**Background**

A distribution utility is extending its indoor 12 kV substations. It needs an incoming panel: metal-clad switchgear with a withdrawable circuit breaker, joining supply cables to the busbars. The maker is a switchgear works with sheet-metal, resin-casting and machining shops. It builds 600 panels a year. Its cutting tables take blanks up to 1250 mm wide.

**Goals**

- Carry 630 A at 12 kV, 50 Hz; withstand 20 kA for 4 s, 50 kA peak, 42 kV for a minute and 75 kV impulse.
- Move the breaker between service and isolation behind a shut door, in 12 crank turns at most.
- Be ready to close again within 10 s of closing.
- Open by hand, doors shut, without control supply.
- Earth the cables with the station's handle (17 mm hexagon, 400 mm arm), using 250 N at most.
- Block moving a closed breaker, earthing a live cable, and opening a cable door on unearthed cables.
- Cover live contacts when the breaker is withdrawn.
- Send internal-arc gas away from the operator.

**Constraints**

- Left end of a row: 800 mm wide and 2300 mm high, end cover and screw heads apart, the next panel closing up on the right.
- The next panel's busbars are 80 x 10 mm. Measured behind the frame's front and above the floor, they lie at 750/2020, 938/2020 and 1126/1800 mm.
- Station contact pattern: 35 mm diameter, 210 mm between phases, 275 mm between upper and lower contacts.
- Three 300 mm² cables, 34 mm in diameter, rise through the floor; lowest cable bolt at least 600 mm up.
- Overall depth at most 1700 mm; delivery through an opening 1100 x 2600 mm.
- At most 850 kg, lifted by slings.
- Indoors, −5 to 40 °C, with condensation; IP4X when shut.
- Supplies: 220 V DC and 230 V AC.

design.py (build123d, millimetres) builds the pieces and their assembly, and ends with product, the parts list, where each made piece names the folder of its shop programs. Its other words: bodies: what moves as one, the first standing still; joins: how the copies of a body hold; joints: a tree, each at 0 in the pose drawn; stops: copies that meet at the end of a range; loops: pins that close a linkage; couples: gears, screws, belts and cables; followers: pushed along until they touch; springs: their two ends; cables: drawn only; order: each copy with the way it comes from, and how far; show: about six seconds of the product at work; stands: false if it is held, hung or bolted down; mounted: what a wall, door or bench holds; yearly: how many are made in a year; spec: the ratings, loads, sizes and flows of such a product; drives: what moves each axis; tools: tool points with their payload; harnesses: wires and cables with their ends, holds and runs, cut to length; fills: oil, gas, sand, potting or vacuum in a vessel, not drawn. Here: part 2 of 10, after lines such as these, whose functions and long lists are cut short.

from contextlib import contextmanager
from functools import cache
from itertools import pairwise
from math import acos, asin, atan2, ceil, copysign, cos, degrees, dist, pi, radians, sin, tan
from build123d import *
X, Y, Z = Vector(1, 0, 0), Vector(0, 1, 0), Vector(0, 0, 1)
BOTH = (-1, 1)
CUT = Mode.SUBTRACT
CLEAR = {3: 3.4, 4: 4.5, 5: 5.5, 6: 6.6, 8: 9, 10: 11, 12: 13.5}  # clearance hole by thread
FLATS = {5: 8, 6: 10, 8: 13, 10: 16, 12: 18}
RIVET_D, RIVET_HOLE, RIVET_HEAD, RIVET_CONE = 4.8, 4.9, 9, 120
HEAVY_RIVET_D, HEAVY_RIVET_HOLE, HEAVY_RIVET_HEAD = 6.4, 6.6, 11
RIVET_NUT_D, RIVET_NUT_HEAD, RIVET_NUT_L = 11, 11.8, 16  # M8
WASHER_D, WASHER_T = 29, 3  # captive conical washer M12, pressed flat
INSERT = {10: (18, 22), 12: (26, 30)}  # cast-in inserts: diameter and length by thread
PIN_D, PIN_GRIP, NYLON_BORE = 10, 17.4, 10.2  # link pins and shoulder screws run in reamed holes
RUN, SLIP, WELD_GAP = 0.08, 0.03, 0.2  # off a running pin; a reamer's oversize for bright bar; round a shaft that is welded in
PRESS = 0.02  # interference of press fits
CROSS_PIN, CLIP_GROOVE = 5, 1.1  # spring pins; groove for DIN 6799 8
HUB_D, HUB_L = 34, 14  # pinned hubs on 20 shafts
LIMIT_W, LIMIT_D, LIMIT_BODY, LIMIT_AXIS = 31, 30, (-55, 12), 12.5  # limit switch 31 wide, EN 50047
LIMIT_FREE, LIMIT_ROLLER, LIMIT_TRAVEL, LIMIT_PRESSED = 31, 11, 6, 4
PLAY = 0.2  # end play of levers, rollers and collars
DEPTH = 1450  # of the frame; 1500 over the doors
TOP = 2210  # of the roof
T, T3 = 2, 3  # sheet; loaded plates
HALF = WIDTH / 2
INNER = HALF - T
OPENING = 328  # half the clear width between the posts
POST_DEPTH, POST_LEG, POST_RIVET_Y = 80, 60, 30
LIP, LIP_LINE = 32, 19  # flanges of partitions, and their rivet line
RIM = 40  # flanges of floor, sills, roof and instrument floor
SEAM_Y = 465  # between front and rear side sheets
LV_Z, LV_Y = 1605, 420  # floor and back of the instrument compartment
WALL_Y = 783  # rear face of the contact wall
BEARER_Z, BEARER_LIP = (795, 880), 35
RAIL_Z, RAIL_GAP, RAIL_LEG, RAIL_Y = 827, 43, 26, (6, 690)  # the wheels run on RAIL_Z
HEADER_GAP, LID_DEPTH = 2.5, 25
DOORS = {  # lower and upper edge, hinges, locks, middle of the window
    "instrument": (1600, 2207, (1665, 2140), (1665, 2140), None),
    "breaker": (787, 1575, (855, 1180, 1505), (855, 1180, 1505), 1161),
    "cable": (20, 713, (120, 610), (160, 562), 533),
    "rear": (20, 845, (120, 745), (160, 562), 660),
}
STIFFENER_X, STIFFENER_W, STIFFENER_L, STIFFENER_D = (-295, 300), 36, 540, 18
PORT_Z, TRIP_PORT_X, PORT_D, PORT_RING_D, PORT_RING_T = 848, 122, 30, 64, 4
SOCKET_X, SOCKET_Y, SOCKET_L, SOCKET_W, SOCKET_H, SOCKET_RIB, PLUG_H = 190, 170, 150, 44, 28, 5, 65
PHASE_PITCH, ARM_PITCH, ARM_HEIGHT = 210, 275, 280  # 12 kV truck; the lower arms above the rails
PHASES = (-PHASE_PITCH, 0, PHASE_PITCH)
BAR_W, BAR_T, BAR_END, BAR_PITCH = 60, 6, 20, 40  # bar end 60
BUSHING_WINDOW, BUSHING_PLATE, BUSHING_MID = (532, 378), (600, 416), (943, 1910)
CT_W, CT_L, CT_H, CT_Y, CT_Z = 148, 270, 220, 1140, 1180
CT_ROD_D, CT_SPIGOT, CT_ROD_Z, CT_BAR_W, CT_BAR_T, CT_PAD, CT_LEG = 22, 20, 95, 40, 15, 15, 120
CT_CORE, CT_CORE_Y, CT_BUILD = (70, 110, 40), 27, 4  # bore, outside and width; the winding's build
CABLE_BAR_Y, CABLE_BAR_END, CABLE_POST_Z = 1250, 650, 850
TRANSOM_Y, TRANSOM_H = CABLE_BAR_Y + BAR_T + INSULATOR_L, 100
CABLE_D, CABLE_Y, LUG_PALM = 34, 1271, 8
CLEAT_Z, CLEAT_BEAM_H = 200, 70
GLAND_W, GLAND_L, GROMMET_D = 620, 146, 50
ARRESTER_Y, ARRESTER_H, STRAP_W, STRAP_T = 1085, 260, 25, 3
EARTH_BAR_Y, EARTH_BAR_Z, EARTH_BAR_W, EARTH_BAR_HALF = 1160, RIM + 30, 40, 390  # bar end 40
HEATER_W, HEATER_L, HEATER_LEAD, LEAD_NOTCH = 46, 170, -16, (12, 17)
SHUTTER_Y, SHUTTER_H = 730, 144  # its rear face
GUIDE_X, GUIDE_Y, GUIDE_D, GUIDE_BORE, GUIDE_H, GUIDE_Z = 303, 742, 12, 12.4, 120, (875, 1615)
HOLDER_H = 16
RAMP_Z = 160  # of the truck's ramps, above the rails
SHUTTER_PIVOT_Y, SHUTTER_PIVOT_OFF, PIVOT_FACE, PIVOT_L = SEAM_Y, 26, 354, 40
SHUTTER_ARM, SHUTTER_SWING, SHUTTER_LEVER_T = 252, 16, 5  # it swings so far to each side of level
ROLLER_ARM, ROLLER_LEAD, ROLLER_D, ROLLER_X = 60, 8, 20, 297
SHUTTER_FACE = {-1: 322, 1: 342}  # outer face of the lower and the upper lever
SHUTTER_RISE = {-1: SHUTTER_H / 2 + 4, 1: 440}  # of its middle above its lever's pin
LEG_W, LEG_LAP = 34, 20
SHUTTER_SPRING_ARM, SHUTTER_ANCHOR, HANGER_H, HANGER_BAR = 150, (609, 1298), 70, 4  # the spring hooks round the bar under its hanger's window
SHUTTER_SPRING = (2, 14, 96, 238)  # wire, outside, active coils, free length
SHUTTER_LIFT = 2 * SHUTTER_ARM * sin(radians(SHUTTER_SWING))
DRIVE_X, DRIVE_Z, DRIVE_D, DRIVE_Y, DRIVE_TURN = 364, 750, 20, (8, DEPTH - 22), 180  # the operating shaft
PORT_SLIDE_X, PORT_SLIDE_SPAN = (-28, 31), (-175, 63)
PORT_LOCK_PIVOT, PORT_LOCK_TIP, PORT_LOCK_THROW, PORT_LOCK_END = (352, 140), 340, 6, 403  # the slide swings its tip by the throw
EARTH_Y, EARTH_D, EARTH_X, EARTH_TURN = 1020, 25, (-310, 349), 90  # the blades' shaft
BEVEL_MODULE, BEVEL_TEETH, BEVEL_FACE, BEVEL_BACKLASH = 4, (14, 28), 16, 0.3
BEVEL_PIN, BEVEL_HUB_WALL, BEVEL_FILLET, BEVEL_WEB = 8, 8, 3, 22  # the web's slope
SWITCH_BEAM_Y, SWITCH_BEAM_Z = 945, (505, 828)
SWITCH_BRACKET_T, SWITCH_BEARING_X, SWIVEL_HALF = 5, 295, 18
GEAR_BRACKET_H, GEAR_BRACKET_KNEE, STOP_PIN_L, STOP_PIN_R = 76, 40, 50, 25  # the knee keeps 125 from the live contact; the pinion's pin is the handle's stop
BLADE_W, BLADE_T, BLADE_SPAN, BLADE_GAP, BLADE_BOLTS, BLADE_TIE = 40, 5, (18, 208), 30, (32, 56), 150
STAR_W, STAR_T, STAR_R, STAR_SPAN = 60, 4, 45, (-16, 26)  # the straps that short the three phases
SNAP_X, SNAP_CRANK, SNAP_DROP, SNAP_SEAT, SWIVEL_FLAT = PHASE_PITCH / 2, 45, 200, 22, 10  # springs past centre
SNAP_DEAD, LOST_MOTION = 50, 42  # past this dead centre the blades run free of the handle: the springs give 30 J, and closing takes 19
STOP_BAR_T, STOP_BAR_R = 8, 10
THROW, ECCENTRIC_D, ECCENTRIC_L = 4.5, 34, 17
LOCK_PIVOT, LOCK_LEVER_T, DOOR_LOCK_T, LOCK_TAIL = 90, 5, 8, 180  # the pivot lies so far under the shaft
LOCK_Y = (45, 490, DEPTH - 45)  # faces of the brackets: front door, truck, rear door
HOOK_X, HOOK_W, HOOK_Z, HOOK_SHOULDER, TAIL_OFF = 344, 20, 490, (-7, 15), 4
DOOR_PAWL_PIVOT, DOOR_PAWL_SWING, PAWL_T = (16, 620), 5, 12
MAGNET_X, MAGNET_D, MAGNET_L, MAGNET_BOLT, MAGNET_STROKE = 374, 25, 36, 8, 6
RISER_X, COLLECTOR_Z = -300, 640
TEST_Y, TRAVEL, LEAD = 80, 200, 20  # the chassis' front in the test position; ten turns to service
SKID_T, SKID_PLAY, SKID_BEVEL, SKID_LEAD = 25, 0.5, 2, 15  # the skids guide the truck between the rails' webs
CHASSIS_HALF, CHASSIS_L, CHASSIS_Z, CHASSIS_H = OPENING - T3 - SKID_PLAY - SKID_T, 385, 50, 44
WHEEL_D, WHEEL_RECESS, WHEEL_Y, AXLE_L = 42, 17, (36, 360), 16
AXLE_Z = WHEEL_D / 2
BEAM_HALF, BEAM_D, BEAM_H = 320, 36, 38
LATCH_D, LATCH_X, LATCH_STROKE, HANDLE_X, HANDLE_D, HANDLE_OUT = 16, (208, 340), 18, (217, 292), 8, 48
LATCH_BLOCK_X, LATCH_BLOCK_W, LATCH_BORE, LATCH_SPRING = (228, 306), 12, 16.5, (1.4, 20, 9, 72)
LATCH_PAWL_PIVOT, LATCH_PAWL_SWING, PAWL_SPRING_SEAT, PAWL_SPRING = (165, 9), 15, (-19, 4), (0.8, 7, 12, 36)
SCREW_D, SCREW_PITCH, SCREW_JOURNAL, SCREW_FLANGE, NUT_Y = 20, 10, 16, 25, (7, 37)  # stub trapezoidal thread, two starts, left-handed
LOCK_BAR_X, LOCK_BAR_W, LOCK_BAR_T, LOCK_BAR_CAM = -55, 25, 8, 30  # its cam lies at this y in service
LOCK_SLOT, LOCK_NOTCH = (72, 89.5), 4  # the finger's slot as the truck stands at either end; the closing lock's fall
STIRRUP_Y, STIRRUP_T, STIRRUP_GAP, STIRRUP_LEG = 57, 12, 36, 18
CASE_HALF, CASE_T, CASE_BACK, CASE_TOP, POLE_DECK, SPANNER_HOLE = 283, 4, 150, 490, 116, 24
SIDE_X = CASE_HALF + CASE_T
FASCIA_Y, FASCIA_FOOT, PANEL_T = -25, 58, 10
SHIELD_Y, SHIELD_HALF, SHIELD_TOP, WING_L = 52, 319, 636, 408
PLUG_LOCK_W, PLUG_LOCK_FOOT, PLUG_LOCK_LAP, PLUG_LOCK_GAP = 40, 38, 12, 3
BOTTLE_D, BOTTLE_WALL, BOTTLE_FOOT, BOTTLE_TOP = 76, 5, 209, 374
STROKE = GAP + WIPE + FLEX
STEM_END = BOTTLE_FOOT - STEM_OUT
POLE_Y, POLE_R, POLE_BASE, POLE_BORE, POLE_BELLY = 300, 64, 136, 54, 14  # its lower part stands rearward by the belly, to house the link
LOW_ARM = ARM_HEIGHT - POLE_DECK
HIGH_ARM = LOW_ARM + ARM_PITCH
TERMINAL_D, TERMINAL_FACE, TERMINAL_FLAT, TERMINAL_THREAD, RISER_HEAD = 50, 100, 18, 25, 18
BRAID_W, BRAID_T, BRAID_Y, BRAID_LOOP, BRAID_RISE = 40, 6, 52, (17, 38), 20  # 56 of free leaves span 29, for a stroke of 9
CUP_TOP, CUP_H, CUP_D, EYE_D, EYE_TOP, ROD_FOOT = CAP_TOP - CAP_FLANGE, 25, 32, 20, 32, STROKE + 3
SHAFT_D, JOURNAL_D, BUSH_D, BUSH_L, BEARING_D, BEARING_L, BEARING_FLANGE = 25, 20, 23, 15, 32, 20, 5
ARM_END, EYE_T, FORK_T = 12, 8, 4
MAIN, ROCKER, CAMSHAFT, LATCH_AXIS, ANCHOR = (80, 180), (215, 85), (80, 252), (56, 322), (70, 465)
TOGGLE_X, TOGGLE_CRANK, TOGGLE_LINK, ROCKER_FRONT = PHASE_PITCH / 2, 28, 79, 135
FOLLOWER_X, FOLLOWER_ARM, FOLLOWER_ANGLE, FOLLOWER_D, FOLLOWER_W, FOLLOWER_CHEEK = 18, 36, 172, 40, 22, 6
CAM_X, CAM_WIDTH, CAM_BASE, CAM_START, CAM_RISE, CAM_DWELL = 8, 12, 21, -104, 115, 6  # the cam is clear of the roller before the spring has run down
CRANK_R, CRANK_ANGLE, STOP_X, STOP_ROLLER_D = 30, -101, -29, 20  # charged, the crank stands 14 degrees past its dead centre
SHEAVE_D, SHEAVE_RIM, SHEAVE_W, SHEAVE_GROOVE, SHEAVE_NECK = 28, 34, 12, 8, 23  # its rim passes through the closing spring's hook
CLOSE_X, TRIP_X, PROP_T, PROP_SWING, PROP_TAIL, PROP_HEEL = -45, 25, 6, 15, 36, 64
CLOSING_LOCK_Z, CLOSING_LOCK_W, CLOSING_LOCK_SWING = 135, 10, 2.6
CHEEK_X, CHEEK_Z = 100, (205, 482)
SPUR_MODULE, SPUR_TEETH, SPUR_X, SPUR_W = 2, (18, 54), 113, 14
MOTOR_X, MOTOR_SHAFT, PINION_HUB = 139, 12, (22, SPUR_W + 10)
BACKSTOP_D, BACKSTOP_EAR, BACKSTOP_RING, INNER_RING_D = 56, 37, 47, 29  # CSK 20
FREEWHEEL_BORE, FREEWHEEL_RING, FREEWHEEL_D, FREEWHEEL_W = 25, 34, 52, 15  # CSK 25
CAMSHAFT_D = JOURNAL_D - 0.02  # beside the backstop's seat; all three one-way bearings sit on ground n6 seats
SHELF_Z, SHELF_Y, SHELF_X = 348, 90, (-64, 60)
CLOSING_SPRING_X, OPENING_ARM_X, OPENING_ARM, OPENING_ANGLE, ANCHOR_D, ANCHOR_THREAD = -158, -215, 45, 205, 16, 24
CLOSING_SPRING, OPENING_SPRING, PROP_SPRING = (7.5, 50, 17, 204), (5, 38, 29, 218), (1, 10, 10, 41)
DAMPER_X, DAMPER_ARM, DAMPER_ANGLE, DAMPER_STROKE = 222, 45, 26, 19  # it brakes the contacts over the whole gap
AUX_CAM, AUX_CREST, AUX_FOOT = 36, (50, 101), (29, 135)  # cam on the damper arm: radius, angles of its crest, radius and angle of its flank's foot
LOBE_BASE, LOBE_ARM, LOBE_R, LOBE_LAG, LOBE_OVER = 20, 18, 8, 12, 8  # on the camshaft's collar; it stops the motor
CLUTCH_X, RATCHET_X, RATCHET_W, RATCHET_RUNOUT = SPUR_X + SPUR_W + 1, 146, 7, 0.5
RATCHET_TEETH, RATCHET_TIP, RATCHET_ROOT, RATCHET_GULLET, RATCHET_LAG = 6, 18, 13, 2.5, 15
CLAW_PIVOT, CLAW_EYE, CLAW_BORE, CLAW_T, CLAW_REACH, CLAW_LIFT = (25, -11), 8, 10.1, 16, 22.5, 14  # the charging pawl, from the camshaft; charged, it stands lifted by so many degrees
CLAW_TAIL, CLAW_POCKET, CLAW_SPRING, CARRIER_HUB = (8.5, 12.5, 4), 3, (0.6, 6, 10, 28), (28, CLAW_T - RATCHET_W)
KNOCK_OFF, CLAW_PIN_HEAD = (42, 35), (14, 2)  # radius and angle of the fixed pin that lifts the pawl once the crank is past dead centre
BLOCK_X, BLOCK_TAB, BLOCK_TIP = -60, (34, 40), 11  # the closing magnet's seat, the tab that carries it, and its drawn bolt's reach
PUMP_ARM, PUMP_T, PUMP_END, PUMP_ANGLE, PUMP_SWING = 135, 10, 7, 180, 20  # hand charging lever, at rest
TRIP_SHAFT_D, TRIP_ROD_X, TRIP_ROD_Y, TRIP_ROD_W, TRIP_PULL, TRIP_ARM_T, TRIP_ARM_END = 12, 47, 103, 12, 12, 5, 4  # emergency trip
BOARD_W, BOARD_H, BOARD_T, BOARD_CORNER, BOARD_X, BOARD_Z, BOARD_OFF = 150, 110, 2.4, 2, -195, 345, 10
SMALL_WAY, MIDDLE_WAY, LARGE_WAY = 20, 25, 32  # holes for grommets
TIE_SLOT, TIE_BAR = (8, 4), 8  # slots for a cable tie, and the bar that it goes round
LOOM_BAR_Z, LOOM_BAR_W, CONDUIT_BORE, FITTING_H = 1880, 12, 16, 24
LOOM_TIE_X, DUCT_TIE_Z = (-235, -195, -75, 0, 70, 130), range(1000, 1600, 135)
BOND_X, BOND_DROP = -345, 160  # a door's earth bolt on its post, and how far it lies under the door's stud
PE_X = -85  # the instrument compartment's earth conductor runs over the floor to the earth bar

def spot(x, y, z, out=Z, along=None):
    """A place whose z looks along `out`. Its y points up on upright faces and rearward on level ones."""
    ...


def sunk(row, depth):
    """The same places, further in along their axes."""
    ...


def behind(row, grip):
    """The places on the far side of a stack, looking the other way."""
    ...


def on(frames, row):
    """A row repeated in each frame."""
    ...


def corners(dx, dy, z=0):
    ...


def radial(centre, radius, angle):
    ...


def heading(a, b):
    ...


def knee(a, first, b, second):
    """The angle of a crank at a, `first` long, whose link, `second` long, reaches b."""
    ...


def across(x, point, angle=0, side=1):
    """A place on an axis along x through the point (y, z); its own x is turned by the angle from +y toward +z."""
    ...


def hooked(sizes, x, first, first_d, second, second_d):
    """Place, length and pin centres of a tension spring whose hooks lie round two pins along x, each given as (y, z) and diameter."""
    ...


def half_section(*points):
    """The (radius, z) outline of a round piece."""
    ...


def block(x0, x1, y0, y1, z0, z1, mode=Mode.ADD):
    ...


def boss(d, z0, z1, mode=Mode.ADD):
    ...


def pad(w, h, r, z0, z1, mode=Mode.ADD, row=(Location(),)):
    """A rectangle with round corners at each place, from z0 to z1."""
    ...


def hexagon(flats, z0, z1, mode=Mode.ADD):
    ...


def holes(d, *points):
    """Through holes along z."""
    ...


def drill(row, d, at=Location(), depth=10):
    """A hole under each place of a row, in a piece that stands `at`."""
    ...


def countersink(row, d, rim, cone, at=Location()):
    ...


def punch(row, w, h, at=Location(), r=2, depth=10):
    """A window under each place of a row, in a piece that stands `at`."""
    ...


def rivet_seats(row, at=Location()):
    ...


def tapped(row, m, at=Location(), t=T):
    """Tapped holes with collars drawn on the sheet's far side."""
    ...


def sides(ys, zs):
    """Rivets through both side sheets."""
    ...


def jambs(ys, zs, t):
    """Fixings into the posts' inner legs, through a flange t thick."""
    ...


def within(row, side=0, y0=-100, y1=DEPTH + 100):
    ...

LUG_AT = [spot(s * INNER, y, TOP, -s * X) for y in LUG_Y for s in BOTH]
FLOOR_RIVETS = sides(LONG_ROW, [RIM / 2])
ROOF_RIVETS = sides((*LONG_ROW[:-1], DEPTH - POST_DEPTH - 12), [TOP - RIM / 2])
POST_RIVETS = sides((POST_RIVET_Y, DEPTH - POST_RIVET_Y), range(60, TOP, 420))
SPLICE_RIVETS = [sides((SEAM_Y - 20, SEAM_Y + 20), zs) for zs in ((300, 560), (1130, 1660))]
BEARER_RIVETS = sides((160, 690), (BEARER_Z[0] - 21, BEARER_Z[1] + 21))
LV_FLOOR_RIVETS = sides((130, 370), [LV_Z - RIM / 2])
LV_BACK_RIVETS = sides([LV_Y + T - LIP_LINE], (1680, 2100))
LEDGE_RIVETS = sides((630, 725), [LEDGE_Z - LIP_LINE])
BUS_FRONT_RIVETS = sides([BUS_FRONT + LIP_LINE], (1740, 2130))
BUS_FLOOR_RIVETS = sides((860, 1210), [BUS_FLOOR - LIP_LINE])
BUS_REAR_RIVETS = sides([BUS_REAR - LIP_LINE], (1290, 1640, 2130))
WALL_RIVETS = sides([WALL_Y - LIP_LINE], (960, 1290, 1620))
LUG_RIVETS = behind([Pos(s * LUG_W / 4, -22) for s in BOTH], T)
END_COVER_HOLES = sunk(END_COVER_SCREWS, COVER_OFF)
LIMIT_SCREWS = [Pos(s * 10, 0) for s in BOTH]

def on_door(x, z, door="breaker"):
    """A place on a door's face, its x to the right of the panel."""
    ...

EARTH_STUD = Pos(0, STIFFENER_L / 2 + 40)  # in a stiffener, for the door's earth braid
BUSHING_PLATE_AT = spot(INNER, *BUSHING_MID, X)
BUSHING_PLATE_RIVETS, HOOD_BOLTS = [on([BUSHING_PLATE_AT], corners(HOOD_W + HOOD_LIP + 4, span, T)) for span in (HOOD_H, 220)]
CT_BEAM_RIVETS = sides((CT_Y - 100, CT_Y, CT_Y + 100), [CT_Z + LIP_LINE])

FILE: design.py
CT_PADS = [Pos(0, s * (CT_PAD + BAR_END + k * BAR_PITCH), CT_H) for s in BOTH for k in (0, 1)]
CT_RINGS = [spot(0, s * CT_CORE_Y, CT_ROD_Z, Y) for s in BOTH]
CT_ROD_AT = spot(0, 0, CT_ROD_Z, Y)
CT_SECONDARY = spot(0, CT_L / 2, 25, Y)
CABLE_AT = [Pos(x, CABLE_Y, 0) for x in PHASES]
CLEAT_BEAM_AT = spot(0, CABLE_Y + CABLE_D / 2, CLEAT_Z - CLEAT_BEAM_H / 2, Y)
CLEAT_BEAM_RIVETS = sides([CABLE_Y + CABLE_D / 2 + LIP_LINE], (CLEAT_Z - 16, CLEAT_Z + 16))
CLEAT_AT = [spot(x, CABLE_Y + CABLE_D / 2, CLEAT_Z, -Y) for x in PHASES]
CLEAT_BOLTS = [Pos(s * 38, 0) for s in BOTH]
GLAND_AT = Pos(0, CABLE_Y, RIM)
GLAND_BOLTS = corners(GLAND_W - 36, GLAND_L - 40)
ARRESTER_AT = [Pos(x, ARRESTER_Y, RIM) for x in PHASES]
ARRESTER_BOLTS = [Pos(s * 62, 0) for s in BOTH]
EARTH_BAR_AT = Pos(0, EARTH_BAR_Y, EARTH_BAR_Z)
EARTH_BAR_BOLTS = [Pos(s * 255, EARTH_BAR_Y, RIM) for s in BOTH]
SCREEN_BOLTS = [Pos(x, EARTH_BAR_Y, EARTH_BAR_Z + BAR_T) for x in PHASES]
PE_BOLT = Pos(PE_X, EARTH_BAR_Y, EARTH_BAR_Z + BAR_T)
HEATER_AT = [Pos(-250, 400, RIM), Pos(-363, 240, BEARER_Z[1] + T)]
HEATER_BOLTS = [Pos(0, s * (HEATER_L / 2 - 10)) for s in BOTH]


def shutter_pivot(v):
    """v is -1 for the lower shutter and 1 for the upper."""
    return (SHUTTER_PIVOT_Y, RAIL_Z + RAMP_Z + v * SHUTTER_PIVOT_OFF)


def on_lever(v, radius, lead=0):
    return radial(shutter_pivot(v), radius, v * (SHUTTER_SWING + lead))


def lever_seat(s, v, radius):
    return spot(s * SHUTTER_FACE[v], *on_lever(v, radius), s * X)


def shutter_foot(s, v):
    """The edge by which a shutter rides on its lever's pin."""
    return spot(s * (SHUTTER_FACE[v] + PLAY / 2), SHUTTER_Y - LEG_W / 2, on_lever(v, SHUTTER_ARM)[1] + 4, s * X)


SHUTTER_Z = {v: on_lever(v, SHUTTER_ARM)[1] + SHUTTER_RISE[v] for v in BOTH}
SHUTTER_AT = {v: spot(0, SHUTTER_Y, SHUTTER_Z[v] - SHUTTER_H / 2, -Y) for v in BOTH}
SHUTTER_HALF = {v: SHUTTER_FACE[v] + PLAY / 2 + (v < 0) * T3 for v in BOTH}
SHUTTER_BONDS = {v: spot(-SHUTTER_HALF[v], SHUTTER_Y - LEG_W + 12, SHUTTER_Z[v] + 45, -X) for v in BOTH}
WALL_BONDS = {v: spot(-SHUTTER_HALF[v] - 4, WALL_Y - T3, round(SHUTTER_BONDS[v].position.Z - v * SHUTTER_LIFT / 2), -Y) for v in BOTH}
SHUTTER_GUIDES = {v: [spot(s * GUIDE_X, GUIDE_Y, SHUTTER_Z[v], s * Z, s * X) for s in BOTH] for v in BOTH}
GUIDE_SCREWS = [spot(-13, SHUTTER_Y - T3 - GUIDE_Y, s * 45, -Y) for s in BOTH]
HOLDER_Z = (GUIDE_Z[0] + 13, *[SHUTTER_Z[v] - v * (SHUTTER_LIFT + (GUIDE_H + HOLDER_H) / 2) for v in BOTH], GUIDE_Z[1] - 13)  # the middle two stop the shutters
HOLDER_AT = [Pos(s * GUIDE_X, GUIDE_Y, z) for s in BOTH for z in HOLDER_Z]
HOLDER_SCREW = spot(0, WALL_Y - GUIDE_Y, 0, Y)
PIVOT_BRACKET_AT = [spot(s * INNER, SHUTTER_PIVOT_Y, RAIL_Z + RAMP_Z, -s * X) for s in BOTH]
HANGER_AT = [spot(s * INNER, SHUTTER_ANCHOR[0], SHUTTER_ANCHOR[1] + (HANGER_H - HANGER_BAR) / 2, -s * X) for s in BOTH]
HANGER_RIVETS = behind([Pos(LIP_LINE, s * 25) for s in BOTH], T)
PIVOT_BRACKET_RIVETS = behind(corners(100, 80), T)
SHUTTER_SPRING_AT, SHUTTER_SPRING_L, SHUTTER_SPRING_PINS = hooked(SHUTTER_SPRING, 0, on_lever(-1, SHUTTER_SPRING_ARM), 8, SHUTTER_ANCHOR, HANGER_BAR + 0.5)
SHUTTER_SPRING_SIDES = {s: Pos(s * (SHUTTER_FACE[-1] + 7.5), 0) for s in BOTH}


# ---- Places and rows of fixings: earthing switch

EARTH_AXIS = (EARTH_Y, DRIVE_Z)
SWIVEL_AXIS = (EARTH_Y, DRIVE_Z - SNAP_DROP)
SNAP_ANGLE = -90 - SNAP_DEAD
SNAP_PIN = radial(EARTH_AXIS, SNAP_CRANK, SNAP_ANGLE)
SNAP_SPRING_L = dist(SNAP_PIN, SWIVEL_AXIS) - SNAP_SEAT - SWIVEL_FLAT
SWITCH_BEAM_AT = spot(0, SWITCH_BEAM_Y, SWITCH_BEAM_Z[0], -Y)
SWITCH_BEAM_RIVETS = sides([SWITCH_BEAM_Y - LIP_LINE], (540, 665, 790))
STOP_BAR_X = SWITCH_BEARING_X - PLAY - STOP_BAR_T / 2
EARTHED_SWITCH_AT = spot(STOP_BAR_X, SWITCH_BEAM_Y + LIMIT_PRESSED - LIMIT_FREE, SWITCH_BEAM_Z[1] - T3, -Z)
SWITCH_BRACKET_AT = [spot(x, *axis, s * X, Y) for s in BOTH for x, axis in ((s * SWITCH_BEARING_X, EARTH_AXIS), *[(k * SNAP_X + s * SWIVEL_HALF, SWIVEL_AXIS) for k in BOTH])]
SWITCH_BRACKET_BOLTS = [spot(SWITCH_BEAM_Y - EARTH_Y, s * 15, 28, X) for s in BOTH]
BLADE_HUB_AT = [across(x, EARTH_AXIS, -EARTH_TURN) for x in PHASES]
STAR_AT = [across(s * PHASE_PITCH / 2, EARTH_AXIS, -EARTH_TURN) * Pos(STAR_R, 0) for s in BOTH]
BLADE_ROOTS = {s: [hub * Pos(x, 0, s * (BLADE_GAP / 2 + BLADE_T + STAR_T * (s * k < 1))) for k, hub in enumerate(BLADE_HUB_AT, -1) for x in BLADE_BOLTS] for s in BOTH}  # under nuts and heads
BEARING_BOLTS = on(SWITCH_BRACKET_AT[::3], SWITCH_BRACKET_BOLTS)
SWIVEL_BOLTS = on(SWITCH_BRACKET_AT[1::3] + SWITCH_BRACKET_AT[2::3], SWITCH_BRACKET_BOLTS)
DRIVE_AT = spot(DRIVE_X, 0, DRIVE_Z, Y, X)
PINION_AT = spot(DRIVE_X, *EARTH_AXIS, Y, -X)
BEVEL_WHEEL_AT = spot(DRIVE_X, *EARTH_AXIS, -X, -Y) * Rot(0, 0, 180 / BEVEL_TEETH[1])
PINION_END, WHEEL_END = 78, DRIVE_X - SWITCH_BEARING_X - SWITCH_BRACKET_T - PLAY  # from the cones' apex to the end of each hub
BEVEL_PINION, BEVEL_WHEEL = (*BEVEL_TEETH, DRIVE_D, PINION_END), (*BEVEL_TEETH[::-1], EARTH_D, WHEEL_END)
PINION_PIN, WHEEL_PIN = PINION_END - HUB_L / 2, WHEEL_END - HUB_L / 2
WHEEL_PIN_AT = BEVEL_WHEEL_AT * Rot(0, 0, LOST_MOTION / 2)
GEAR_BRACKET_AT = SWITCH_BRACKET_AT[3]
GEAR_BRACKET_RIVETS = within(sides([EARTH_Y + PINION_END + 24], (DRIVE_Z - 20, DRIVE_Z + 20)), 1)
HANDLE_STOP = spot(DRIVE_X - BEVEL_PIN / 2 - 8, EARTH_Y + PINION_END + PLAY, DRIVE_Z + STOP_PIN_R, -Y)
LOCK_AT = [spot(DRIVE_X, y, DRIVE_Z, way * Y, X) for y, way in zip(LOCK_Y, (-1, -1, 1))]  # on each bracket's face
LOCK_PIVOTS = [Pos(0, 0, -LOCK_PIVOT) * at for at in LOCK_AT]
LOCK_TILT = degrees(atan2(THROW, LOCK_PIVOT))
LOCK_LEVER_AT = [spot(*(at * Pos(0, 0, (DOOR_LOCK_T + PLAY) / 2)).position, -Y) * Rot(0, 0, -LOCK_TILT) for at in LOCK_PIVOTS]
DOOR_PAWL_SEATS = [spot(OPENING + T, y, DOOR_PAWL_PIVOT[1], X) for y in (DOOR_PAWL_PIVOT[0], DEPTH - DOOR_PAWL_PIVOT[0])]
DOOR_PAWL_AT = [spot(*(seat * Pos(0, 0, PAWL_T / 2 + PLAY / 2)).position, s * X) * Rot(0, 0, DOOR_PAWL_SWING) for seat, s in zip(DOOR_PAWL_SEATS, (1, -1))]
MAGNET_AT = spot(MAGNET_X, LOCK_Y[0] + T3, DRIVE_Z + PORT_SLIDE_SPAN[1] + MAGNET_BOLT / 2 + 0.5, Y)
NOSE_HOLES = [spot(OPENING - T3, y, PORT_Z, -X) for y in (LOCK_LEVER_AT[1].position.Y, PORT_LOCK_END - LOCK_LEVER_T / 2)]
PORT_LOCK_AT = Pos(*PORT_LOCK_PIVOT, BEARER_Z[0])
PORT_LOCK_Z = BEARER_Z[0] + LOCK_LEVER_T / 2
POST_BRACKET_RIVETS = within(jambs((LOCK_Y[0] + LIP_LINE, LOCK_Y[2] - LIP_LINE), (660, 705), 0), 1)
SHAFT_BRACKET_RIVETS = within(sides([LOCK_Y[1] + LIP_LINE], (660, 705)), 1)
HOOK_AT = [Pos(HOOK_X, 0, HOOK_Z), spot(HOOK_X, DEPTH, HOOK_Z, -Z, X)]
PORT_SLIDE_AT = spot(DRIVE_X, T + PLAY / 2, DRIVE_Z, Y)
PORT_GUIDES = [spot(DRIVE_X, T, DRIVE_Z - drop, Y) for drop in (70, 130)]
COLLECTOR_AT = spot(0, SWITCH_BEAM_Y, COLLECTOR_Z, Y)
COLLECTOR_BOLTS = [Pos(x + 45, 0) for x in PHASES]  # each takes a blade's braid
RISER_AT = Pos(RISER_X, EARTH_BAR_Y, EARTH_BAR_Z + BAR_T)
RISER_BOLTS = [spot(RISER_X, SWITCH_BEAM_Y + 2 * BAR_T, COLLECTOR_Z, Y), RISER_AT * Pos(0, 0, BAR_T)]

THIN_SIDE_RIVETS = [*FLOOR_RIVETS, *ROOF_RIVETS, *POST_RIVETS, *sum(SPLICE_RIVETS, []), *BEARER_RIVETS, *LV_FLOOR_RIVETS, *LV_BACK_RIVETS, *LEDGE_RIVETS, *BUS_FRONT_RIVETS, *BUS_FLOOR_RIVETS, *BUS_REAR_RIVETS, *CLEAT_BEAM_RIVETS]
THICK_SIDE_RIVETS = [*WALL_RIVETS, *BUSHING_PLATE_RIVETS, *CT_BEAM_RIVETS, *SWITCH_BEAM_RIVETS, *SHAFT_BRACKET_RIVETS, *on(PIVOT_BRACKET_AT, PIVOT_BRACKET_RIVETS), *on(HANGER_AT, HANGER_RIVETS)]


# ---- Places and rows of fixings: truck

TRUCK, BEAM_AT = Pos(0, TEST_Y + TRAVEL, RAIL_Z), Pos(0, TEST_Y - BEAM_D / 2, RAIL_Z + AXLE_Z)
LATCH_HOLES = jambs([BEAM_AT.position.Y], [BEAM_AT.position.Z], T3)
LATCH_AT = [BEAM_AT * spot(0, 0, 0, s * X, -Y) for s in BOTH]
LATCH_SPRING_FOOT = LATCH_BLOCK_X[0] + LATCH_BLOCK_W / 2
LATCH_SPRING_L = HANDLE_X[1] - HANDLE_D / 2 - LATCH_SPRING_FOOT
LATCH_PAWL_PINS = [Pos(s * LATCH_PAWL_PIVOT[0], LATCH_PAWL_PIVOT[1]) for s in BOTH]
LATCH_PAWL_AT = [BEAM_AT * pin * spot(0, 0, T3 + (PAWL_T + PLAY - BEAM_H) / 2, s * Z, s * X) for s, pin in zip(BOTH, LATCH_PAWL_PINS)]
PAWL_WEB = T3 - BEAM_D / 2 - LATCH_PAWL_PIVOT[1]  # the crossbeam's web, from a pawl's pin
PAWL_SPRING_L = PAWL_SPRING_SEAT[1] - PAWL_WEB
SCREW_AT = spot(0, TEST_Y, RAIL_Z + AXLE_Z, Y)
SCREW_END = TRAVEL + NUT_Y[1]
CHASSIS_AT = spot(0, 0, CHASSIS_Z, -Z)
AXLES = [spot(s * CHASSIS_HALF, y, AXLE_Z, s * X) for s in BOTH for y in WHEEL_Y]
SKID_AT = [spot(s * CHASSIS_HALF, sum(WHEEL_Y) / 2, AXLE_Z, s * X) for s in BOTH]
SKID_BOLTS = [spot(s * 95, 0, 0, -Z) for s in BOTH]
NUT_BOLTS = [Pos(s * 18, sum(NUT_Y) / 2, CHASSIS_Z) for s in BOTH]
STIRRUP_AT = spot(LOCK_BAR_X - 3, STIRRUP_Y, CHASSIS_Z - T3, -Y)
STIRRUP_BOLTS = [spot(s * (STIRRUP_GAP + STIRRUP_LEG) / 2, T3, 0, Y) for s in BOTH]
CASE_BOLTS = [spot(s * 260, y, CHASSIS_Z - T3, -Z) for s in BOTH for y in (70, 325)]
POLE_AT = [Pos(x, POLE_Y, POLE_DECK) for x in PHASES]
BELLY_AT = Pos(0, POLE_BELLY)
POLE_FEET = behind(on([BELLY_AT], corners(106, 106)), 0)
ROD_INSERT_AT = spot(0, 0, ROD_FOOT, -Z)
END_CAP_AT = [spot(0, 0, BOTTLE_FOOT), spot(0, 0, BOTTLE_TOP, -Z)]
ARM_AT = [spot(0, TERMINAL_FACE, z, Y) for z in (LOW_ARM, HIGH_ARM)]
BRAID_SCREW = spot(0, BRAID_Y, STEM_END - BRAID_T, -Z)
RISER_SCREW = Pos(0, 0, HIGH_ARM + 4)
RAMP_BOLTS = [spot(s * SIDE_X, y, RAMP_Z, s * X) for s in BOTH for y in (215, 368)]
RAMP_HALF = on_lever(1, ROLLER_ARM, ROLLER_LEAD)[1] - ROLLER_D / 2 - RAIL_Z - RAMP_Z

ROCKER_TILT = degrees(atan2(STROKE / 2, POLE_Y - ROCKER[0]))
ROD_PIN = (POLE_Y, ROCKER[1] + STROKE / 2)
ROCKER_PIN = radial(ROCKER, ROCKER_FRONT, 180 + ROCKER_TILT)
TOGGLE_ANGLE = knee(MAIN, TOGGLE_CRANK, ROCKER_PIN, TOGGLE_LINK)
TOGGLE_PIN = radial(MAIN, TOGGLE_CRANK, TOGGLE_ANGLE)
MAIN_SWING = TOGGLE_ANGLE - knee(MAIN, TOGGLE_CRANK, radial(ROCKER, ROCKER_FRONT, 180 - ROCKER_TILT), TOGGLE_LINK)
FOLLOWER = radial(MAIN, FOLLOWER_ARM, FOLLOWER_ANGLE)
FOLLOWER_GRIP = FOLLOWER_W + 2 * FOLLOWER_CHEEK + 5 * PLAY
STOP_ROLLER = radial(CAMSHAFT, CRANK_R, FOLLOWER_ANGLE)
CRANK_PIN = radial(CAMSHAFT, CRANK_R, CRANK_ANGLE)
SPRING_REST = round(360 + CRANK_ANGLE - heading(CAMSHAFT, ANCHOR))  # the camshaft's turn in closing
OPENING_PIN = radial(MAIN, OPENING_ARM, OPENING_ANGLE)
CLOSING_SPRING_AT, CLOSING_SPRING_L, CLOSING_SPRING_PINS = hooked(CLOSING_SPRING, CLOSING_SPRING_X, CRANK_PIN, SHEAVE_D, ANCHOR, ANCHOR_D)
OPENING_SPRING_AT, OPENING_SPRING_L, OPENING_SPRING_PINS = hooked(OPENING_SPRING, OPENING_ARM_X - 21, OPENING_PIN, PIN_D, ANCHOR, ANCHOR_D)
MOTOR = (CAMSHAFT[0], CAMSHAFT[1] + SPUR_MODULE * sum(SPUR_TEETH) / 2)
MOTOR_AT = across(MOTOR_X, MOTOR)
MOTOR_SCREWS = behind(corners(34, 34), CASE_T)
SPUR_PINION_AT = across(SPUR_X, MOTOR, -90)
CAM_HUBS = [across(CAM_X, CAMSHAFT), across(STOP_X, CAMSHAFT, FOLLOWER_ANGLE, -1), across(BEARING_L + HUB_L + PLAY - CHEEK_X, CAMSHAFT, 90 + LOBE_LAG), across(-CHEEK_X - BEARING_FLANGE - PLAY - HUB_L, CAMSHAFT, CRANK_ANGLE, -1)]
CRANK_PIN_AT = CAM_HUBS[3] * Pos(CRANK_R, 0, CAM_WIDTH)
CRANK_PIN_SEAT = CRANK_PIN_AT.position.X - CLOSING_SPRING_X
SIDE_BEARINGS = [across(s * SIDE_X, axis, angle, s) for s in BOTH for axis, angle in ((MAIN, 90), (ROCKER, 0))]
CHEEK_BEARINGS = [across(s * CHEEK_X, CAMSHAFT, 0, s) for s in BOTH]
BEARING_SCREWS, BACKSTOP_SCREWS = [[Pos(s * ear, 0, BEARING_FLANGE) for s in BOTH] for ear in (25, BACKSTOP_EAR)]
CHEEK_BOLTS = [spot(s * (CHEEK_X - 22), CASE_BACK, z, Y) for s in BOTH for z in (225, 460)]
SHELF_BOLTS = [spot(x, CASE_BACK, SHELF_Z + 22, Y) for x in (-10, 48)]
MOTOR_BOLTS = [spot(MOTOR_X + 22, CASE_BACK, MOTOR[1] + s * 20, Y) for s in BOTH]
ANCHOR_BOLTS = [spot(-SIDE_X, *ANCHOR, -X), spot(CASE_T - CHEEK_X, *ANCHOR, X)]
PROP_X = (CLOSE_X, TRIP_X)
PROP_CLIPS = [x + s * (PROP_T + PLAY + CLIP_GROOVE) / 2 for x, s in zip(PROP_X, BOTH)]
COIL_AT = [Pos(x, LATCH_AXIS[0] + PROP_HEEL, SHELF_Z) for x in PROP_X]
PUSH_AT = [spot(x, FASCIA_Y, LATCH_AXIS[1] + PROP_TAIL, Y) for x in PROP_X]
PROP_SPRING_L = SHELF_Y - LATCH_AXIS[0] - 6
CLOSING_LOCK_AT = spot(LOCK_BAR_X + (LOCK_BAR_W + CLOSING_LOCK_W) / 2 - LOCK_NOTCH, CASE_BACK - CASE_T, CLOSING_LOCK_Z, -Y)
CLOSING_LOCK_Y = CASE_BACK - CASE_T - (LOCK_LEVER_T + PLAY) / 2
DAMPER_TIP = radial(MAIN, DAMPER_ARM, DAMPER_ANGLE - MAIN_SWING)
DAMPER_AT = Pos(DAMPER_X, round(DAMPER_TIP[0]), CHASSIS_Z)
DAMPER_H = DAMPER_TIP[1] - ARM_END - CHASSIS_Z
AUX_AT = Pos(DAMPER_X, MAIN[0], MAIN[1] + AUX_CAM)
AUX_BOLTS = [spot(0, CASE_BACK - AUX_AT.position.Y, z, Y) for z in (18, 48)]
BOARD_AT = spot(BOARD_X, CASE_BACK - BOARD_OFF, BOARD_Z, -Y)
BOARD_SCREWS = corners(BOARD_W - 10, BOARD_H - 10)
FASCIA_AT = spot(0, FASCIA_Y, FASCIA_FOOT, Y)
FASCIA_SCREWS = [spot(s * (SIDE_X + T), 10, z, s * X) for s in BOTH for z in (120, 430)]
PANEL_AT = spot(-10, FASCIA_Y, 302, -Y)
FLAG_X, FLAG_R, FLAG_W, CHARGED_FLAG_R, CHARGED_FLAG_OFF = 60, 88, 24, 55, 20
CHARGED_FLAG_AT = CAM_HUBS[1] * Pos(0, 0, -CHARGED_FLAG_OFF)
COUNTER, COUNTER_STROKE = (48, 28, 4, 42), 4  # bezel and case of the operations counter
COUNTER_AT = spot(FOLLOWER_X - (FOLLOWER_W + FOLLOWER_CHEEK) / 2 - 2 * PLAY, FASCIA_Y, round(FOLLOWER[1]), -Y)
FLAG_WINDOWS = [spot(FLAG_X + 12, FASCIA_Y, MAIN[1], -Y), spot(STOP_X + CHARGED_FLAG_OFF - 13, FASCIA_Y, round(radial(CAMSHAFT, CHARGED_FLAG_R, FOLLOWER_ANGLE)[1]), -Y)]  # closed or open; charged
SHIELD_AT = spot(0, SHIELD_Y + 20, CASE_TOP, -Y)
SHIELD_BOLTS = [Pos(x, SHIELD_Y - 4, CASE_TOP + T) for x in (-240, 0, 240)]
PLUG_LOCK_AT = Pos(SOCKET_X, SHIELD_Y + 15, SHIELD_TOP)
PLUG_LOCK_RIVETS = [Pos(s * PLUG_LOCK_W / 4, -14, T3) for s in BOTH]
CHARGED_SWITCH_AT = spot(CASE_T - CHEEK_X, CAMSHAFT[0], CAMSHAFT[1] + LOBE_ARM + LOBE_R - LIMIT_PRESSED + LIMIT_FREE, X, -Y)
POSITION_SWITCH_AT = [spot(LOCK_BAR_X - LOCK_BAR_W / 2 - 1 - LIMIT_FREE, LOCK_BAR_CAM + k * TRAVEL, CHASSIS_Z - T3, -Z, Y) for k in (0, 1)]  # service; test
LOBE_LIFT = LOBE_ARM * cos(radians(LOBE_LAG)) + ((LOBE_R + LIMIT_ROLLER / 2) ** 2 - (LOBE_ARM * sin(radians(LOBE_LAG))) ** 2) ** 0.5 - LIMIT_ROLLER / 2 - LOBE_ARM - LOBE_R + LIMIT_PRESSED
PUMP_AT = across(CLUTCH_X + FREEWHEEL_W / 2, CAMSHAFT, PUMP_ANGLE)
BACKSTOP_SEAT = (CHEEK_X + BEARING_FLANGE - SPUR_W, CHEEK_X + BEARING_FLANGE)
RATCHET_END, RATCHET_SHOULDER = BACKSTOP_SEAT[1] + PLAY - RATCHET_X, CLUTCH_X + FREEWHEEL_W - RATCHET_X
CARRIER_ANGLE = KNOCK_OFF[1] - knee((0, 0), KNOCK_OFF[0], (CLAW_PIVOT[0] + CLAW_TAIL[0], CLAW_PIVOT[1] + CLAW_TAIL[1]), CLAW_TAIL[2] + PIN_D / 2 + PRESS)
CLAW_WAY = heading(CLAW_PIVOT, (0, 0)) + degrees(acos(CLAW_REACH / dist(CLAW_PIVOT, (0, 0))))  # as it lies on a tooth
RATCHET_AT = across(RATCHET_X, CAMSHAFT, CARRIER_ANGLE + CLAW_WAY + RATCHET_LAG)
CARRIER_AT = across(RATCHET_X + CLAW_T + PLAY, CAMSHAFT, CARRIER_ANGLE)
CHARGING_PAWL_AT = CARRIER_AT * Pos(*CLAW_PIVOT, -CLAW_T - PLAY)
CLAW_SPRING_AT, CLAW_SPRING_L = CARRIER_AT * spot(CAMSHAFT_D / 2, 0, -CARRIER_HUB[1] / 2, X), CLAW_PIVOT[0] + CLAW_POCKET - CAMSHAFT_D / 2
KNOCK_OFF_AT = across(MOTOR_X - CASE_T, radial(CAMSHAFT, *KNOCK_OFF), 0, -1)
BLOCK_AT = spot(BLOCK_X, LATCH_AXIS[0] + PROP_HEEL, LATCH_AXIS[1] - 6.5 - MAGNET_BOLT / 2, -X)
WIPER_AT = spot(-CHASSIS_HALF - SKID_T / 2, sum(WHEEL_Y) / 2, AXLE_Z - 10, -Z)
WIPER_SCREWS = [Pos(0, s * 7) for s in BOTH]
TRIP_SHAFT_AT = spot(TRIP_PORT_X, 0, AXLE_Z, Y)
TRIP_SHAFT_PINS = (-CROSS_PIN / 2 - PLAY, CHASSIS_L + CROSS_PIN / 2 + PLAY)
TRIP_ARM = TRIP_PORT_X - TRIP_ROD_X - TRIP_ARM_END
TRIP_TURN = degrees(asin(TRIP_PULL / TRIP_ARM))
TRIP_ROD_AT = spot(TRIP_ROD_X, TRIP_ROD_Y, 0, -Y)
TRIP_ROD_SLOTS = [Pos(TRIP_ROD_X, TRIP_ROD_Y, z) for z in (CHASSIS_Z, SHELF_Z)]


# ---- Places and rows of fixings: wire ways. A tie's place has its x along the wires.


def stiffeners(door):
    z0, z1 = DOORS[door][:2]
    return behind([on_door(x, (z0 + z1 + STIFFENER_L * Plane(on_door(0, 0, door)).y_dir.Z) / 2, door) for x in STIFFENER_X], T)


BOND_BOLTS = {door: spot(BOND_X, DEPTH * (door == "rear"), (stiffeners(door)[0] * EARTH_STUD).position.Z - BOND_DROP, Y if door == "rear" else -Y) for door in DOORS}
BUS_WAYS = [spot(HALF - HEADER_GAP, 300, TOP + 32, X), Pos(-290, 300, TOP + T)]  # from the next panel into the header, and down from it
WALL_WAY = spot(368, WALL_Y, 840, Y)  # into the right bearer, which is a duct
HEATER_WAY = spot(-OPENING, 28, 72, X)
DUCT_WAYS = [Pos(s * 352, 36, LV_Z) for s in BOTH]
CHASSIS_WAY = Pos(-215, 112, CHASSIS_Z)
CT_TIES = [spot(x, CT_Y + CT_L / 2 + 5, CT_Z + LIP - 2 - TIE_BAR / 2, Y, X) for x in range(-120, 320, 105)]

CT_SIDE_TIES = [spot(368, y, CT_Z, -Z, Y) for y in (1220, 1130, 1040)]
TRANSOM_TIES = [Pos(x, TRANSOM_Y + 26, CABLE_POST_Z + TRANSOM_H / 2) for x in (-130, -25, 80, 185, 285)]
REAR_POST_TIES = [spot(OPENING, DEPTH - POST_DEPTH + TIE_BAR / 2, z, -X, Z) for z in (1120, 1000)]
WALL_TIES = [spot(WALL_WAY.position.X, WALL_Y, z, Y, Z) for z in (950, 1050)]
BEARER_TIES = [spot(WALL_WAY.position.X, y, BEARER_Z[1] - T, -Z, Y) for y in range(160, 700, 130)]
FLOOR_TIES = [spot(x, y, RIM, Z, Y) for x, y in ((-280, 200), *[(PE_X, y) for y in range(400, 1100, 220)])]
LV_FLOOR_TIES = [spot(x, y, LV_Z, Z, Y) for x, y in ((-300, 230), (-360, 230), (-360, 160), (350, 230), (350, 160), (SOCKET_X, SOCKET_Y + 75))]  # door, heaters, transformers, socket
GEAR_PLATE_TIES, GEAR_PLATE_EARTH = [Pos(-292, -80) * Rot(0, 0, 90), Pos(-240, 232), Pos(-165, 232)], Pos(230, -120)
LOOM_BAR_AT = on_door(0, LOOM_BAR_Z) * Pos(0, 0, -T - STIFFENER_D)
CONDUIT_WAY = Pos(-40, SHIELD_Y - 4, CASE_TOP + T)
CHEEK_WAYS = [spot(s * CHEEK_X, 118, 440, s * X) for s in BOTH]
CASE_TIES = [spot(x, CASE_BACK - CASE_T, z, -Y, way) for x, z, way in ((-10, 440, X), (-165, 440, X), (-110, 345, Z), (-165, 250, X), (-245, 150, Z), (45, 440, X), (165, 440, X), (200, 400, Z), (200, 310, Z))]
CASE_EARTH = spot(250, CASE_BACK - CASE_T, 455, -Y)
CHASSIS_TIES = [CHASSIS_WAY * spot(0, s * 48, -T3, -Z, Y) for s in BOTH]
DUCT_TIES = {s: [spot(s * (OPENING + T), 30, z, s * X, Z) for z in zs] for s, zs in ((-1, (*range(200, 600, 120), *DUCT_TIE_Z)), (1, DUCT_TIE_Z))}


# ---- Pieces: standard parts


def make_blind_rivet(grip, flush=True, d=RIVET_D, head_d=RIVET_HEAD):
    r, head, bulb = d / 2, head_d / 2, d / 2 + 1.1
    top = [(r, (r - head) / tan(radians(RIVET_CONE / 2))), (head, 0), (1.5, 0)] if flush else [(r, 0), (head, 0), (head, 0.6), (1.5, 1.6)]
    with BuildPart() as p:
        revolve(half_section((0, -grip - 5), (r, -grip - 5), (bulb, -grip - 2), (bulb, -grip), (r, -grip), *top, (1.5, -1), (0, -1)))
    return p.part


def make_solid_rivet(d, grip):
    head, high = 0.875 * d, 0.6 * d
    radius = (head**2 + high**2) / (2 * high)
    with BuildPart() as p:
        with BuildSketch(Plane.XZ):
            with BuildLine():
                RadiusArc((0, high), (head, 0), radius)
                Polyline((head, 0), (d / 2, 0), (d / 2, -grip), (head, -grip))
                RadiusArc((head, -grip), (0, -grip - high), radius)
                Line((0, -grip - high), (0, high))
            make_face()
        revolve(axis=Axis.Z)
    return p.part


def make_rivet_nut():
    r, head = RIVET_NUT_D / 2, RIVET_NUT_HEAD / 2
    with BuildPart() as p:
        revolve(half_section((4, 0), (head, 0), (r, r - head), (r, -RIVET_NUT_L), (4, -RIVET_NUT_L)))
    return p.part


def make_flange_bolt(m, length):
    with BuildPart() as p:
        boss(m, -length, 0)
        boss(2 * m + 2, 0, 0.2 * m)
        hexagon(FLATS[m], 0, m)
    return p.part


def make_flange_nut(m):
    with BuildPart() as p:
        boss(2 * m + 2, 0, 0.2 * m)
        hexagon(FLATS[m], 0, m)
        holes(m)
    return p.part


def make_hex_bolt(m, length, head):
    with BuildPart() as p:
        boss(m, -length, 0)
        hexagon(FLATS[m], 0, head)
    return p.part


def make_bar_bolt(length):
    with BuildPart() as p:
        boss(12, WASHER_T - length, 0)
        boss(WASHER_D, 0, WASHER_T)
        hexagon(FLATS[12], 0, WASHER_T + 7.5)
    return p.part


def make_bar_nut():
    with BuildPart() as p:
        boss(WASHER_D, 0, WASHER_T)
        hexagon(FLATS[12], 0, WASHER_T + 10.8)
        holes(12)
    return p.part


def make_nut(m, height, flats=None):
    with BuildPart() as p:
        hexagon(flats or FLATS[m], 0, height)
        holes(m)
    return p.part


def make_cap_screw(m, length, head, key):
    with BuildPart() as p:
        boss(m, -length, 0)
        boss(head, 0, m)
        hexagon(key, 0.45 * m, m, CUT)
    return p.part


def make_contact_screw(m, length, head, key, washer, t):
    """A cap screw on a captive conical washer, pressed flat."""
    screw = make_cap_screw(m, length, head, key)
    with BuildPart() as p:
        add(Pos(0, 0, t) * screw)
        boss(washer, 0, t)
    return p.part


def make_button_screw(length):
    with BuildPart() as p:
        revolve(half_section((0, -length), (3, -length), (3, 0), (5.25, 0), (5.25, 3.3, 2.8), (0, 3.3)))
        hexagon(4, 1.2, 3.3, CUT)
    return p.part


def make_pan_screw(m, length, head, high):
    with BuildPart() as p:
        revolve(half_section((0, -length), (m / 2, -length), (m / 2, 0), (head / 2, 0), (head / 2, high, 0.55 * high), (0, high)))
        with PolarLocations(0, 2, angular_range=180):
            block(-0.45 * m, 0.45 * m, -0.1 * m, 0.1 * m, 0.4 * high, high, CUT)
    return p.part


def make_set_screw(m, length):
    with BuildPart() as p:
        boss(m, -length, 0)
        hexagon(m / 2, -0.45 * m, 0, CUT)
    return p.part


def make_shoulder_screw(d, length):
    """ISO 7379; the shoulder stands on z = 0."""
    m, thread, high = {10: (8, 13, 7), 12: (10, 16, 8)}[d]
    with BuildPart() as p:
        boss(m, -thread, 0)
        boss(d - 0.03, 0, length)
        boss(d + 6, length, length + high)
        hexagon(d / 2, length + high - 4, length + high, CUT)
    return p.part


def make_pivot_screw(length):
    """DIN 923 M6; the shoulder stands on z = 0."""
    with BuildPart() as p:
        boss(6, -9, 0)
        boss(8, 0, length + PLAY)
        boss(13, length + PLAY, length + PLAY + 3.1)
        block(-7, 7, -0.8, 0.8, length + 1.7, length + 4, CUT)
    return p.part


def make_ring(bore, outside, length):
    with BuildPart() as p:
        boss(outside, 0, length)
        holes(bore)
    return p.part


def coil(sizes, length):
    wire, outside = sizes[:2]
    return make_ring(outside - 2 * wire, outside, length)


def hooked_coil(sizes, length):
    """A tension spring. Its length runs to the middle of each hook's wire, of which the inner half is drawn."""
    wire, outside = sizes[:2]
    r = (outside - wire) / 2
    with BuildPart() as p:
        boss(outside, 2 * r, length - 2 * r)
        holes(outside - 2 * wire)
        with BuildSketch(Plane.XZ, Plane((0, 0, length), -X, -Y)):
            with Locations((0, r)):
                Circle(r)
                Circle(r - wire / 2, mode=CUT)
                Rectangle(2 * r, r, align=(Align.CENTER, Align.MIN), mode=CUT)
            with Locations((r, r)):
                Rectangle(wire / 2, r + wire, align=(Align.MAX, Align.MIN))
        extrude(amount=wire / 2, both=True)
    return p.part


def make_e_clip():
    with BuildPart() as p:
        boss(16, 0, 1)
        holes(8)
        block(0, 9, -3.3, 3.3, 0, 1, CUT)
    return p.part


def make_clinch_stud():
    with BuildPart() as p:
        boss(5, 0, 20)
        chamfer(p.edges().sort_by(Axis.Z)[-1], 0.6)
    return p.part


@cache
def make_insert(m):
    d, length = INSERT[m]
    with BuildPart() as p:
        revolve(half_section((0, 0), (d / 2, 0), (d / 2, -8), (d / 2 - 2, -10), (d / 2, -12), (d / 2, -length, 3), (0, -length)))
        boss(m, 3 - length, 0, CUT)
    return p.part


def make_link_pin(grip=PIN_GRIP, d=PIN_D - RUN):
    with BuildPart() as p:
        boss(14, 0, 2.5)
        boss(d, -grip - 3.5, 0)
        chamfer(p.edges().sort_by(Axis.Z)[0], 0.5)
        revolve(half_section((4, -grip), (6, -grip), (6, -grip - CLIP_GROOVE), (4, -grip - CLIP_GROOVE)), mode=CUT)  # groove for DIN 6799 8
    return p.part


def make_circlip(groove, t):
    r = groove / 2
    with BuildPart() as p:
        boss(groove + 5, 0, t)
        block(r - 1.5, r + 4, -5.5, 5.5, 0, t)
        holes(groove)
        holes(2, (r + 1.7, -3.2), (r + 1.7, 3.2))
        block(0, groove, -1, 1, 0, t, CUT)
    return p.part


def make_grommet(hole, t):
    r = hole / 2
    with BuildPart() as p:
        revolve(half_section((r - 2.5, -t - 2, 1), (r + 1.5, -t - 2, 1), (r + 1.5, -t), (r, -t), (r, 0), (r + 3, 0), (r + 3, 2.5, 1.5), (r - 2.5, 2.5, 1)))
    return p.part


def make_conduit_fitting():
    """Its barbs snap behind the shield and the housing."""
    r, bore, under = SMALL_WAY / 2 - 0.1, CONDUIT_BORE / 2, -T - CASE_T
    with BuildPart() as p:
        revolve(half_section((bore, under - 5), (r - 1, under - 5), (r + 0.7, under), (r, under), (r, 0), (13, 0), (13, FITTING_H, 1), (bore + 1.5, FITTING_H), (bore + 1.5, 4), (bore, 4)))
    return p.part


def make_limit_switch():
    """Its back lies on z = 0 and its plunger looks along y."""
    foot, head = LIMIT_BODY
    with BuildPart() as p:
        pad(LIMIT_W, head - foot, 2, 0, LIMIT_D, row=[Pos(0, (foot + head) / 2)])
        punch([Pos(0, foot / 2 - 3, LIMIT_D)], LIMIT_W - 3, -foot - 12, depth=0.5)  # lid
        holes(4.3, *LIMIT_SCREWS)
        drill([spot(0, head, LIMIT_AXIS, Y)], 8.2, depth=LIMIT_TRAVEL + 9)
    return p.part


def make_limit_plunger():
    with BuildPart() as p:
        with Locations(spot(0, 0, LIMIT_AXIS, Y)):
            boss(8, LIMIT_BODY[1] - 8, LIMIT_FREE - 0.7 * LIMIT_ROLLER)
        with Locations((0, LIMIT_FREE - LIMIT_ROLLER / 2, LIMIT_AXIS)):
            boss(LIMIT_ROLLER, -2, 2)
    return p.part


# ---- Pieces: cabinet


def side_at(s, y):
    return spot(s * INNER, y, 0, s * X)


def side_sheet(s, y0, y1):
    """Smooth inside, where the partitions slide down."""
    at = side_at(s, y0)
    with BuildPart() as p:
        block(0, s * (y1 - y0), 0, TOP, 0, T)
        rivet_seats(within(THIN_SIDE_RIVETS + THICK_SIDE_RIVETS, s, y0, y1), at)
        if y0:
            countersink(within(on(LUG_AT, LUG_RIVETS) + GEAR_BRACKET_RIVETS, s), HEAVY_RIVET_HOLE, HEAVY_RIVET_HEAD, RIVET_CONE, at)
        if s < 0:
            tapped(behind(within(END_COVER_HOLES, s, y0, y1), T), 6, at)
        elif y0:
            punch(sunk([BUSHING_PLATE_AT], -T), *BUSHING_WINDOW, at, 10)
            drill(HOOD_BOLTS, CLEAR[8], at)  # for the hood, or the next panel
            punch([spot(HALF, EARTH_BAR_Y, EARTH_BAR_Z + 1.5 * BAR_T, X)], EARTH_BAR_W + 2, BAR_T + 2, at, 1)  # for the earth link to the next panel
    return p.part


def make_front_side_left():
    return side_sheet(-1, 0, SEAM_Y)


def make_front_side_right():
    return side_sheet(1, 0, SEAM_Y)


def make_rear_side_left():
    return side_sheet(-1, SEAM_Y, DEPTH)


def make_rear_side_right():
    return side_sheet(1, SEAM_Y, DEPTH)
